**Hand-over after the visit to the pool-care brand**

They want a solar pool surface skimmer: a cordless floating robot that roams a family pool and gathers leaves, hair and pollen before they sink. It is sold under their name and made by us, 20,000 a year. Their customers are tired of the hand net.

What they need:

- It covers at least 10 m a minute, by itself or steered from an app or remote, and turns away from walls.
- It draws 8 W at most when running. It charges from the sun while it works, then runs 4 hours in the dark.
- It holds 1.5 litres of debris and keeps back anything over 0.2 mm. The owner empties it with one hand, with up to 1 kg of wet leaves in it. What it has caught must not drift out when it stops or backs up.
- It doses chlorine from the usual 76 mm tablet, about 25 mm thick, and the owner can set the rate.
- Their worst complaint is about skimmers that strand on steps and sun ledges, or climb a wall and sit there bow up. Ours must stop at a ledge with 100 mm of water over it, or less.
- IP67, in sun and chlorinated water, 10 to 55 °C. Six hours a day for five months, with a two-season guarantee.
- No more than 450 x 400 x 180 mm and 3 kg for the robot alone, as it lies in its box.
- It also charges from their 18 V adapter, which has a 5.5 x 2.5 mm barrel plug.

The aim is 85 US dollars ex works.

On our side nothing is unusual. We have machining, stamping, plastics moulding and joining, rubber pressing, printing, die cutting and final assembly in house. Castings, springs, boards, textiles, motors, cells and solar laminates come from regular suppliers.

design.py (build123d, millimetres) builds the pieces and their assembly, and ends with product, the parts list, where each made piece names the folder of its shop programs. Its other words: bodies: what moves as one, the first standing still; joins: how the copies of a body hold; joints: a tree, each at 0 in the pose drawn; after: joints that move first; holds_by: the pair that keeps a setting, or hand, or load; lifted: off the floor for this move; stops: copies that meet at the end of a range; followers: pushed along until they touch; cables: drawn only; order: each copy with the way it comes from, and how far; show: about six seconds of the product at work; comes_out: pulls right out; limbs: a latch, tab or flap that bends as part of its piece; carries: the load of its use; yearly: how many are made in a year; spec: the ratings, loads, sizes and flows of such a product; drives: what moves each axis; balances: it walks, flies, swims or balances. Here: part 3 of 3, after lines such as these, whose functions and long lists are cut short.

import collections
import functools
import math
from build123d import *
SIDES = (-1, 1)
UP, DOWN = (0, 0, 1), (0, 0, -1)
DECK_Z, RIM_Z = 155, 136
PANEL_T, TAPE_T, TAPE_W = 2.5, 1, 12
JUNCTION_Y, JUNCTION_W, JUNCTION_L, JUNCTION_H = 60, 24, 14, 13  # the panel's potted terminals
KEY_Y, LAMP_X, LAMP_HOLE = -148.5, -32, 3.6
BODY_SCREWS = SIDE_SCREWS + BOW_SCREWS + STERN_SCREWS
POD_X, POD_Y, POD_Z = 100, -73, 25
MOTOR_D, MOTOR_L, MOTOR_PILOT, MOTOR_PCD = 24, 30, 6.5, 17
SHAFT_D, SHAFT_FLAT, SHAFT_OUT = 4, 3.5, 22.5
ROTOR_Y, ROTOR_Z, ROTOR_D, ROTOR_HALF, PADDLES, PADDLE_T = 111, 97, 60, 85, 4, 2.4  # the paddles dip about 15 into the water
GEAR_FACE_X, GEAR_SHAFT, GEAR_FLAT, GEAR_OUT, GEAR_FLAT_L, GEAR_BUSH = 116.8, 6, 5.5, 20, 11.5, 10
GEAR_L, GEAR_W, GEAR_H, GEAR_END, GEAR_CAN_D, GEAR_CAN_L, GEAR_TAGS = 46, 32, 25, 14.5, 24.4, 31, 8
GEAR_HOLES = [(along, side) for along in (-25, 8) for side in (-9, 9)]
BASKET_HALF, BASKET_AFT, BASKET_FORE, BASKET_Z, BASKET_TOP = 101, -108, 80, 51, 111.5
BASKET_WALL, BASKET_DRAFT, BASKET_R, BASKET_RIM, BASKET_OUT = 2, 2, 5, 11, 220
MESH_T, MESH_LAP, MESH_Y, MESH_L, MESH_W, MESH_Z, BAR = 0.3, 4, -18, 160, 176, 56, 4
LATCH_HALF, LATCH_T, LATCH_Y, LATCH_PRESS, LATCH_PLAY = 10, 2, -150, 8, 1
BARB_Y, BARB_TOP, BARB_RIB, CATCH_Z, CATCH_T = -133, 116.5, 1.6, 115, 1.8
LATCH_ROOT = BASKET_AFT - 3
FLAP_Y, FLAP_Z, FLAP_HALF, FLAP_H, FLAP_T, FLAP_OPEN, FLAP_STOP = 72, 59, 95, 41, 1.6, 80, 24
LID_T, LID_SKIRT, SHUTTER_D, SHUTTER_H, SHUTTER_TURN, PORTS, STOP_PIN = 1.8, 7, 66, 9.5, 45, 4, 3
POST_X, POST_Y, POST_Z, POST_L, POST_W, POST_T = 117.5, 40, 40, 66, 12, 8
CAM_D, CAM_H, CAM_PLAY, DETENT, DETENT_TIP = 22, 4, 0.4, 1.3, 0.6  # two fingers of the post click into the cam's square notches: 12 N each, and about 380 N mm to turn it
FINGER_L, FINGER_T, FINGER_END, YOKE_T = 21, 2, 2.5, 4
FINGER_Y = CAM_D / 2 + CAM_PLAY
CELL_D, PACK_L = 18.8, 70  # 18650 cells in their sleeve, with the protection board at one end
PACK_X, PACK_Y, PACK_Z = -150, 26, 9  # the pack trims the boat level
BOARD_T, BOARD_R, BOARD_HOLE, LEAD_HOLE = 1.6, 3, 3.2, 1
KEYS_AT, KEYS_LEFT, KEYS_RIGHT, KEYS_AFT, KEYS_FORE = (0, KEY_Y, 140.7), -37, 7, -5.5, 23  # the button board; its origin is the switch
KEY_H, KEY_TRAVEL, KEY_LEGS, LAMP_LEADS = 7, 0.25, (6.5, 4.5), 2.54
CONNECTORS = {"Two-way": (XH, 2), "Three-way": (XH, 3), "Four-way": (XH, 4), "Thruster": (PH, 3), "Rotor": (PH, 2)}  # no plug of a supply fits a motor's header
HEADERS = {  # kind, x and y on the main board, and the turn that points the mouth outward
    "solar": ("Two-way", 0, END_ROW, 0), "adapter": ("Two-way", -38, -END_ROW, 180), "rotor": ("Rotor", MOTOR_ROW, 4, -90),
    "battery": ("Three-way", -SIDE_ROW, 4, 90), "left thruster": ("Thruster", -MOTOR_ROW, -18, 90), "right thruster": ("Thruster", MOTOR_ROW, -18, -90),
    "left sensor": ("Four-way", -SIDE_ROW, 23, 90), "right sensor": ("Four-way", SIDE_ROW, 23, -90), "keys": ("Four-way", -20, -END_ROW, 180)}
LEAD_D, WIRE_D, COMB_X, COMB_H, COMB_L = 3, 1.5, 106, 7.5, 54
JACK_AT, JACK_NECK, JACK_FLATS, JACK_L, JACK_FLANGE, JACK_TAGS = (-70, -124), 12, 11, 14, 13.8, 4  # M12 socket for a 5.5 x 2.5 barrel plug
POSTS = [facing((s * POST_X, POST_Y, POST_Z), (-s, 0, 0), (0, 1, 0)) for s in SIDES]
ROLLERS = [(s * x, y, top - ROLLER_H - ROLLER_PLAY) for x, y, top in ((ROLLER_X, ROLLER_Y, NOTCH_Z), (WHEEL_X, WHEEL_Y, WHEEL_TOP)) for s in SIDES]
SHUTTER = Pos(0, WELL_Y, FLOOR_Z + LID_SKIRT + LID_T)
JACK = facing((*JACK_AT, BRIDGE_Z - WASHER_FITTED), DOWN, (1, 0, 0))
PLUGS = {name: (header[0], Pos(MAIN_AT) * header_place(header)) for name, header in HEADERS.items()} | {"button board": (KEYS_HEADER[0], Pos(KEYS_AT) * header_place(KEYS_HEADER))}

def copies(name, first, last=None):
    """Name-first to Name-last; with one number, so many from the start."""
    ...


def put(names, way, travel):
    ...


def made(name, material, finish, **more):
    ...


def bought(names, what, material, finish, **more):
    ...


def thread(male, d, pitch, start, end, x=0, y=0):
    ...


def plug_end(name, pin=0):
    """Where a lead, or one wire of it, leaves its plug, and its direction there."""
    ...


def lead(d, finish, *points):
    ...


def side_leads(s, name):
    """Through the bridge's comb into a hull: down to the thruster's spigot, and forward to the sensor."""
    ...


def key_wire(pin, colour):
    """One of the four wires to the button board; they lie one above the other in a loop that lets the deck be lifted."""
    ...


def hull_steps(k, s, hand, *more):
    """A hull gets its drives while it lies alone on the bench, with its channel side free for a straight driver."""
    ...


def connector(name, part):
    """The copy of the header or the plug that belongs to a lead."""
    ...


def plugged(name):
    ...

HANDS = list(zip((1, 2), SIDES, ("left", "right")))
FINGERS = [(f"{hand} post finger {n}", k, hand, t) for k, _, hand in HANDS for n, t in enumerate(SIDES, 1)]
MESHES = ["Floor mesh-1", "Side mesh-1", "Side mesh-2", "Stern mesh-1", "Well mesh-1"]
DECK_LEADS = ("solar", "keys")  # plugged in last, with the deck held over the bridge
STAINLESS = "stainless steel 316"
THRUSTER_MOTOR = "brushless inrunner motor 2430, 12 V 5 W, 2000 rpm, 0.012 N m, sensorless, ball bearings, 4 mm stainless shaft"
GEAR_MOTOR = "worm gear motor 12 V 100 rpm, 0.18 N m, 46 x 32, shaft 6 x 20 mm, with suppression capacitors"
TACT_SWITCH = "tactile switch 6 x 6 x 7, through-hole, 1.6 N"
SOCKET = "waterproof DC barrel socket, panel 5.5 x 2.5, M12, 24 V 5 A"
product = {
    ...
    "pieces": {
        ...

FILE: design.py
        **made("Flap", "PP", "#3a3c3e plastic"), **made("Flap float", "foam", "white"),  # closed-cell polyethylene
        **made("Dispenser lid", "PP", "#3a3c3e plastic"), **made("Dispenser shutter", "PP", "#7f8786 plastic"),
        **made("Anti-stranding post", "PP-GF30", "black plastic"),
        **made("Battery clamp", "ASA", "#3a3c3e plastic"), **made("Battery pad", "foam", "black"), **made("Socket cap", "silicone", "black rubber"),
        **made("Main board", "FR4", "green"), **made("Button board", "FR4", "green"),
        **bought("Solar panel", "ETFE solar panel 18 V 12 W, 330 x 260 x 2.5", "silicon cells in EVA on a glass-epoxy back", "#4e4e58 plastic", grams=300),
        **bought("Thruster stator", THRUSTER_MOTOR, "aluminium and copper", "aluminium", grams=46, threads=[thread(False, 2.5, 0.45, 0, -5, t * MOTOR_PCD / 2) for t in SIDES]),
        **bought("Thruster rotor", THRUSTER_MOTOR, STAINLESS, "steel", grams=17, threads=[thread(False, 2, 0.4, SHAFT_OUT, SHAFT_OUT - 6)]),  # and its magnet
        **bought("Gear motor", GEAR_MOTOR, "zinc alloy", "zinc alloy", grams=147, threads=[thread(False, 3, 0.5, 0, -5, x, y) for x, y in GEAR_HOLES]),
        **bought("Gear motor shaft", GEAR_MOTOR, STAINLESS, "steel", grams=9.5),
        **bought("Thruster shaft seal", "rotary shaft seal 4 x 8 x 3, FKM", "rubber FKM", "black rubber", grams=0.3),
        **bought("Rotor shaft seal", "rotary shaft seal 6 x 12 x 4, FKM", "rubber FKM", "black rubber", grams=0.8),
        **bought("Tail cap O-ring", "ORING 25x2", "rubber EPDM", "black rubber"), **bought("Spigot O-ring", "ORING 15x2", "rubber EPDM", "black rubber"),
        **bought("Friction ring", "ORING 6x2", "rubber EPDM", "black rubber"), **bought("Port potting", "two-part epoxy potting resin, non-sag, 1 ml", "epoxy", "black plastic", grams=1.2),
        **bought("Flap pin", "knurled pin 3 x 12, A4", STAINLESS, "steel", grams=0.65), **bought("Rotor axle", "knurled pin 5 x 22, A4", STAINLESS, "steel", grams=3.4),
        **bought(["Body screw", "Tail cap screw", "Pod screw", "Bearing screw", "Clamp screw", "Main board screw", "Button board screw"], "TAPPING 2.9x9.5", STAINLESS, "steel"),
        **bought(["Roller screw", "Axle screw", "Tether screw"], "washer-head tapping screw ST2.9 x 9.5, cross recess, A4", STAINLESS, "steel", grams=1.1, threads=[thread(True, 2.9, -1.3, 0, -9.5)]),
        **bought("Motor screw", "self-sealing pan head screw M2.5 x 6, cross recess, A4, nylon patch", STAINLESS, "steel", grams=0.5, threads=[thread(True, 2.5, 0.45, 0, -6)]),
        **bought("Gear motor screw", "self-sealing pan head screw M3 x 8, cross recess, A4, nylon patch", STAINLESS, "steel", grams=0.8, threads=[thread(True, 3, 0.5, 0, -8)]),
        **bought("Propeller screw", "pan head screw M2 x 6, cross recess, A4, with a self-locking nylon patch", STAINLESS, "steel", grams=0.25, threads=[thread(True, 2, 0.4, 0, -6)]),
        **bought("Battery", "lithium-ion battery pack 3S1P 18650, 11.1 V 3.35 Ah 37 Wh, with protection board and thermistor", "cells in a PVC sleeve", "#2a5fb0 plastic", grams=160),
        **bought("Power switch", TACT_SWITCH, "PA6", "black plastic", grams=0.25), **bought("Power key", TACT_SWITCH, "acetal (POM)", "grey plastic", grams=0.06),
        **bought("Status lamp", "LED 3", "epoxy", "#5c6a58 plastic"),
        **{name: entry for kind, (series, ways) in CONNECTORS.items() for part in ("header", "plug")
           for name, entry in bought(f"{kind} {part}", f"JST {series.name} {ways}-way side-entry {part}, {series.amps} A", "PA6", "white plastic", grams=0.15 * ways).items()},
        **bought("Obstacle sensor", "waterproof ultrasonic distance sensor, 16 mm, 3.3 V 10 mA, trigger and echo", "ABS, potted", "black plastic", grams=8),
        **bought("Charging socket", SOCKET, "PA6-GF30", "black plastic", grams=2.6, threads=[thread(True, JACK_NECK, 1, 0, -JACK_L)]),
        **bought("Socket nut", "panel nut M12 x 1", "brass, nickel-plated", "nickel", grams=2, threads=[thread(False, JACK_NECK, 1, 0, 4.3)]),
        **bought("Socket washer", "sealing washer 12 x 16 x 1", "silicone", "black rubber", grams=0.1),
        **bought("Vent membrane", "self-adhesive pressure vent, 12 mm, IP68, porous membrane on a PET ring", "PET", "white", grams=0.05),  # the membrane is PTFE
    },
    "bodies": {
        "body": ["Bridge-1"],
        **{f"{hand} propeller": [f"{hand.title()} propeller-1", f"Thruster rotor-{k}", f"Propeller screw-{k}"] for k, _, hand in HANDS},
        "intake rotor": ["Intake rotor-1", "Rotor axle-1", "Gear motor shaft-1"],  # the rotor is keyed on the shaft, and floats 1 along it
        "basket": ["Basket-1", *MESHES, "Dispenser lid-1", "Friction ring-1", "Axle screw-3"],
        "flap": ["Flap-1", "Flap float-1", *copies("Flap pin", 2)],
        "shutter": ["Dispenser shutter-1"],
        **{f"{hand} post": [f"Anti-stranding post-{k}"] for k, _, hand in HANDS},
        **{f"roller {k}": [name] for k, name in enumerate(copies("Guide roller", 2) + copies("Bow wheel", 2), 1)},
        "key": ["Power key-1"],
    },
    "joins": [
        ["Left hull-1", "Bridge-1", "weld"], ["Right hull-1", "Bridge-1", "weld"],  # ultrasonic, all round; drawn before the ridge melts and the hull rises by 0.3
        ["Panel tape-1", "Deck-1", "glue"], ["Solar panel-1", "Panel tape-1", "glue"], ["Vent membrane-1", "Bridge-1", "glue"],
        ["Lamp window-1", "Deck-1", "glue"], ["Overlay-1", "Deck-1", "glue"], ["Overlay-1", "Lamp window-1", "glue"],
        ["Battery pad-1", "Battery-1", "glue"], ["Battery pad-2", "Battery clamp-1", "glue"],  # self-adhesive
        ["Obstacle sensor-1", "Left hull-1", "glue"], ["Obstacle sensor-2", "Right hull-1", "glue"],  # potted in their seats
        ["Rotor shaft seal-1", "Right hull-1", "press"], *[[seal, f"Tail cap-{k}", "press"] for k in (1, 2) for seal in copies("Thruster shaft seal", 2 * k - 1, 2 * k)],
        *[[f"Port potting-{k}", f"Thruster pod-{k}", "glue"] for k in (1, 2)],
        ["Rotor axle-1", "Intake rotor-1", "press"], ["Socket cap-1", "Charging socket-1", "press"],
        *[[mesh, "Basket-1", "overmould"] for mesh in MESHES], ["Dispenser lid-1", "Basket-1", "snap"],
        ["Flap float-1", "Flap-1", "press"], *[[pin, "Flap-1", "press"] for pin in copies("Flap pin", 2)],
        ["Power switch-1", "Button board-1", "solder"], ["Status lamp-1", "Button board-1", "solder"],
        *[[connector(name, "header"), "Main board-1" if name in HEADERS else "Button board-1", "solder"] for name in PLUGS],
        *[[connector(name, "plug"), connector(name, "header"), "press"] for name in PLUGS],  # held by their contacts and a detent, and unplugged by hand
    ],
    "joints": [
        *[{"name": f"{hand} propeller", "type": "hinge", "on": "body", "moves": f"{hand} propeller", "at": [s * POD_X, POD_Y, POD_Z], "axis": [0, s, 0]} for _, s, hand in HANDS],
        {"name": "intake rotor", "type": "hinge", "on": "body", "moves": "intake rotor", "at": [GEAR_FACE_X, ROTOR_Y, ROTOR_Z], "axis": [-1, 0, 0]},
        {"name": "basket", "type": "slide", "on": "body", "moves": "basket", "at": [0, MESH_Y, BASKET_TOP], "axis": [0, -1, 0], "range": [0, BASKET_OUT], "comes_out": True,
         "after": {"latch": LATCH_PRESS}, "holds_by": ["Basket-1", "Bridge-1"]},
        {"name": "flap", "type": "hinge", "on": "basket", "moves": "flap", "at": [0, FLAP_Y, FLAP_Z], "axis": [1, 0, 0], "range": [0, FLAP_OPEN], "holds_by": "load"},
        {"name": "shutter", "type": "hinge", "on": "basket", "moves": "shutter", "at": list(SHUTTER.position), "axis": [0, 0, 1], "range": [0, SHUTTER_TURN],
         "holds_by": ["Friction ring-1", "Dispenser shutter-1"]},
        *[{"name": f"{hand} post", "type": "hinge", "on": "body", "moves": f"{hand} post", "at": [s * POST_X, POST_Y, POST_Z], "axis": [-1, 0, 0], "range": [0, 90], "lifted": True,
           "holds_by": [f"{hand} post finger 1", f"{hand.title()} hull-1"]} for _, s, hand in HANDS],
        *[{"name": f"roller {k}", "type": "hinge", "on": "body", "moves": f"roller {k}", "at": list(at), "axis": [0, 0, 1]} for k, at in enumerate(ROLLERS, 1)],
        {"name": "key", "type": "slide", "on": "body", "moves": "key", "at": [0, KEY_Y, KEYS_AT[2] + BOARD_T + KEY_H], "axis": [0, 0, -1], "range": [0, KEY_TRAVEL]},  # pressed through the overlay, which is drawn rigid
    ],
    "limbs": [{"name": "latch", "of": "Basket-1", "box": [[-LATCH_HALF - 0.5, LATCH_Y - 1, BASKET_TOP - 3], [LATCH_HALF + 0.5, LATCH_ROOT, BARB_TOP + 1]],
               "at": [0, LATCH_ROOT, BASKET_TOP - LATCH_T / 2], "axis": [1, 0, 0], "range": [0, LATCH_PRESS]},  # it bends along its length, down to the notch in the grip
              *[{"name": name, "of": f"Anti-stranding post-{k}", "box": [[-FINGER_END - 1, min(t * (CAM_D / 2 - DETENT - 1), t * CAM_D), -1], [FINGER_L - 1, max(t * (CAM_D / 2 - DETENT - 1), t * CAM_D), POST_T + 1]],
                 "at": list((POSTS[k - 1] * Pos(FINGER_L - 1, t * (FINGER_Y + FINGER_T / 2), POST_T / 2)).position), "axis": list(POSTS[k - 1].z_axis.direction * -t), "range": [0, 4.2]} for name, k, _, t in FINGERS]],
    "followers": [{"joint": name, "between": [name, f"{hand.title()} hull-1"], "toward": -1} for name, _, hand, _ in FINGERS],
    "stops": [
        {"joint": "basket", "at": 0, "between": ["Basket-1", "Left hull-1"]},
        *[{"joint": "flap", "at": at, "between": ["Flap-1", "Basket-1"]} for at in (0, FLAP_OPEN)],
        *[{"joint": "shutter", "at": at, "between": ["Dispenser shutter-1", "Dispenser lid-1"]} for at in (0, SHUTTER_TURN)],
        *[{"joint": f"{hand} post", "at": at, "between": [f"Anti-stranding post-{k}", f"{hand.title()} hull-1"]} for k, _, hand in HANDS for at in (0, 90)],
    ],
    "drives": [
        *[{"joint": f"{hand} propeller", "by": [f"Thruster stator-{k}", f"Thruster rotor-{k}"], "rated": 0.012, "peak": 0.025, "speed": 12000} for k, _, hand in HANDS],
        {"joint": "intake rotor", "by": ["Gear motor-1", "Gear motor shaft-1"], "rated": 0.15, "peak": 0.36, "speed": 480},
    ],
    # Rails. VIN, 18 V 1 A: the solar panel (12 W) or the adapter's socket, each through a diode, into the tracking charger U2.
    # VBAT, 11.1 V: the battery through fuse F1; it feeds only the charger and the key's controller U8, 0.02 mA together.
    # VRUN, 11.1 V, 0.54 A running, since U1 reads the rail's current at a shunt and slows the propellers until the boat draws 6 W, and 2.8 A at most: VBAT through the switch Q2. +3V3, 0.5 A: from VRUN by the converter U3.
    # Each thruster: a sensorless three-phase driver on VRUN (U4, U5; 1.5 A, of which a stalled motor takes 1), by a three-core lead through the pod's potted port.
    # Gear motor: the bridge U6 on VRUN, limited to 0.65 A, by two wires; it reports its current to the controller U1, which backs a jammed rotor off and then stops it.
    # Obstacle sensors: +3V3, ground, trigger and echo to U1. Battery: plus, minus and thermistor. Button board: +3V3, ground, key and lamp.
    # Held for two seconds, the key closes or opens Q2 through U8, and so cuts all drives without U1; the robot has no brakes, encoders or other stop button.
    "cables": [
        *side_leads(-1, "left"), *side_leads(1, "right"),
        *[lead(WIRE_D, colour, plug_end("rotor", t / 2), ((COMB_X, plug_end("rotor")[0].Y, RIM_Z + 4.6 + 0.8 * t), (1, 0, 0)), ((131 + 1.5 * t, -15, 124), (0, 1, -0.8)),
               ((GEAR_FACE_X + GEAR_H / 2, ROTOR_Y + GEAR_END - GEAR_L - GEAR_CAN_L - 6, ROTOR_Z + t * GEAR_TAGS), (0, 1, 0))) for t, colour in zip(SIDES, ("red rubber", "black rubber"))],
        *[lead(WIRE_D, colour, plug_end("battery", pin), ((-COMB_X, plug_end("battery")[0].Y, RIM_Z + 5 - 1.6 * pin), (-1, 0, 0)), ((-134 + 2 * pin, -30, 118), (0, 0.5, -1)),
               ((PACK_X + 15.3, PACK_Y - PACK_L / 2 + 8 + 2 * pin, PACK_Z + 16.6), DOWN)) for pin, colour in ((1, "red rubber"), (0, "black rubber"), (-1, "white rubber"))],
        lead(LEAD_D, "black rubber", plug_end("solar"), ((16, 15, 134), (1, 0, 0)), ((60, 15, 131), (1, 0, 0)), ((82, 38, 131), (0, 1, 0)), ((60, JUNCTION_Y, 129), (-1, 0, 0)),
             ((12, JUNCTION_Y, 127.5), (-1, 0, 0)), ((0, JUNCTION_Y, DECK_Z - PANEL_T - JUNCTION_H), UP)),  # out of the block's underside, with slack to lift the deck
        *[lead(WIRE_D, colour, plug_end("adapter", pin), ((JACK * Pos(1.1, tag, -JACK_L - 3)).position, (-1, 0, 0))) for pin, tag, colour in ((0.5, 0, "red rubber"), (-0.5, -JACK_TAGS, "black rubber"))],
        *[key_wire(pin, colour) for pin, colour in ((1.5, "red rubber"), (0.5, "black rubber"), (-0.5, "white rubber"), (-1.5, "green rubber"))],
    ],
    "order": [
        *hull_steps(*HANDS[0]),
        *hull_steps(*HANDS[1], put("Rotor shaft seal-1", (-1, 0, 0), 10), {"put": ["Gear motor-1", "Gear motor shaft-1"], "path": [[GEAR_OUT + 4, 0, 0], [0, 0, 70]]},
                    put(copies("Gear motor screw", 4), (-1, 0, 0), 15)),
        {"put": ["Bridge-1"]}, put("@left hull", DOWN, 25), put("@right hull", DOWN, 25),
        put("Vent membrane-1", UP, 25), put(copies("Obstacle sensor", 2), (0, 1, 0), 35),
        put("Socket washer-1", DOWN, 10), put("Charging socket-1", DOWN, 25), put("Socket nut-1", UP, 25),
        {"group": "battery", "steps": [{"put": ["Battery-1"]}, put("Battery pad-1", DOWN, 8)]}, put("@battery", UP, 140),
        {"group": "clamp", "steps": [{"put": ["Battery clamp-1"]}, put("Battery pad-2", DOWN, 40)]}, put("@clamp", UP, 140), put(copies("Clamp screw", 2), UP, 140),
        {"group": "main board", "steps": [{"put": ["Main board-1"]}, put([connector(name, "header") for name in HEADERS], UP, 8)]},
        put("@main board", UP, 20), put(copies("Main board screw", 4), UP, 15), *[plugged(name) for name in HEADERS if name not in DECK_LEADS],
        {"group": "button board", "steps": [{"put": ["Button board-1"]}, put(["Power switch-1", "Power key-1"], UP, 8), put(["Status lamp-1", connector("button board", "header")], UP, 8), plugged("button board")]},
        {"group": "deck", "steps": [{"put": ["Deck-1"]}, put("Panel tape-1", UP, 8), put("Solar panel-1", UP, 20), put("Lamp window-1", UP, 8), put("Overlay-1", UP, 8),
                                    put("@button board", DOWN, 20), put(copies("Button board screw", 2), DOWN, 15)]},
        put("Body gasket-1", UP, 12), *[plugged(name) for name in DECK_LEADS], put("@deck", UP, 20), put(copies("Body screw", len(BODY_SCREWS)), DOWN, 15),
        put(copies("Guide roller", 2) + copies("Bow wheel", 2), DOWN, 12), put(copies("Roller screw", 4), DOWN, 15),
        {"group": "rotor", "steps": [{"put": ["Intake rotor-1"]}, put("Rotor axle-1", (-1, 0, 0), 14), put("Rotor bearing-1", (-1, 0, 0), 14)]},
        {"put": ["@rotor"], "path": [[-GEAR_FLAT_L, 0, 0], [0, 0, -20], [0, 80, 0]]}, put(copies("Bearing screw", 2), DOWN, 15),
        put(["Left propeller-1", "Right propeller-1"], (0, -1, 0), 20), put(copies("Propeller screw", 2), (0, -1, 0), 12), put("Socket cap-1", DOWN, 10), put("Tether screw-1", DOWN, 15),
        {"group": "flap", "steps": [{"put": ["Flap-1"]}, put("Flap float-1", (0, -1, 0), 12)]},
        {"group": "dispenser", "steps": [{"put": ["Dispenser lid-1"]}, put("Dispenser shutter-1", UP, 12), put("Friction ring-1", UP, 6), put("Axle screw-3", UP, 15)]},
        {"group": "basket", "steps": [{"put": MESHES}, put("Basket-1", DOWN, 90),  # the panels lie in the mould, and the basket is moulded over them
                                      {"put": ["@flap"], "path": [[0, -3, 0], [0, 0, 65]]}, put("Flap pin-1", (-1, 0, 0), 15), put("Flap pin-2", (1, 0, 0), 15), put("@dispenser", UP, 68)]},
        put("@basket", (0, -1, 0), 250),
    ],
    "show": [
        {"move": {"left post": 90, "right post": 90, "key": KEY_TRAVEL}, "seconds": 0.6}, {"light": True, "move": {"key": 0}, "seconds": 0.3},
        {"move": {"left propeller": 1080, "right propeller": 1080, "intake rotor": 240, "flap": 70}, "seconds": 1, "steady": True},
        {"move": {"left propeller": 2520, "right propeller": 2520, "intake rotor": 540}, "seconds": 1.3, "steady": True},
        {"move": {"left propeller": 3600, "right propeller": 1440, "intake rotor": 720, "flap": 0, "roller 1": 360, "roller 3": 360}, "seconds": 1, "steady": True},
        {"move": {"latch": LATCH_PRESS}, "seconds": 0.3}, {"move": {"basket": 150}, "seconds": 0.9}, {"move": {"shutter": SHUTTER_TURN}, "seconds": 0.4},
        {"move": {"basket": 0}, "seconds": 0.8}, {"move": {"latch": 0}, "seconds": 0.2},
    ],
    "carries": [{"on": ["Basket-1"], "newtons": 10}],
    "spec": {"size": [396, 335, DECK_Z], "grams": 2600,
             "volts": 11.1, "watts": 8, "run_hours": 4, "ip": 67, "use": "outdoor, wet", "celsius": [10, 55]},
}
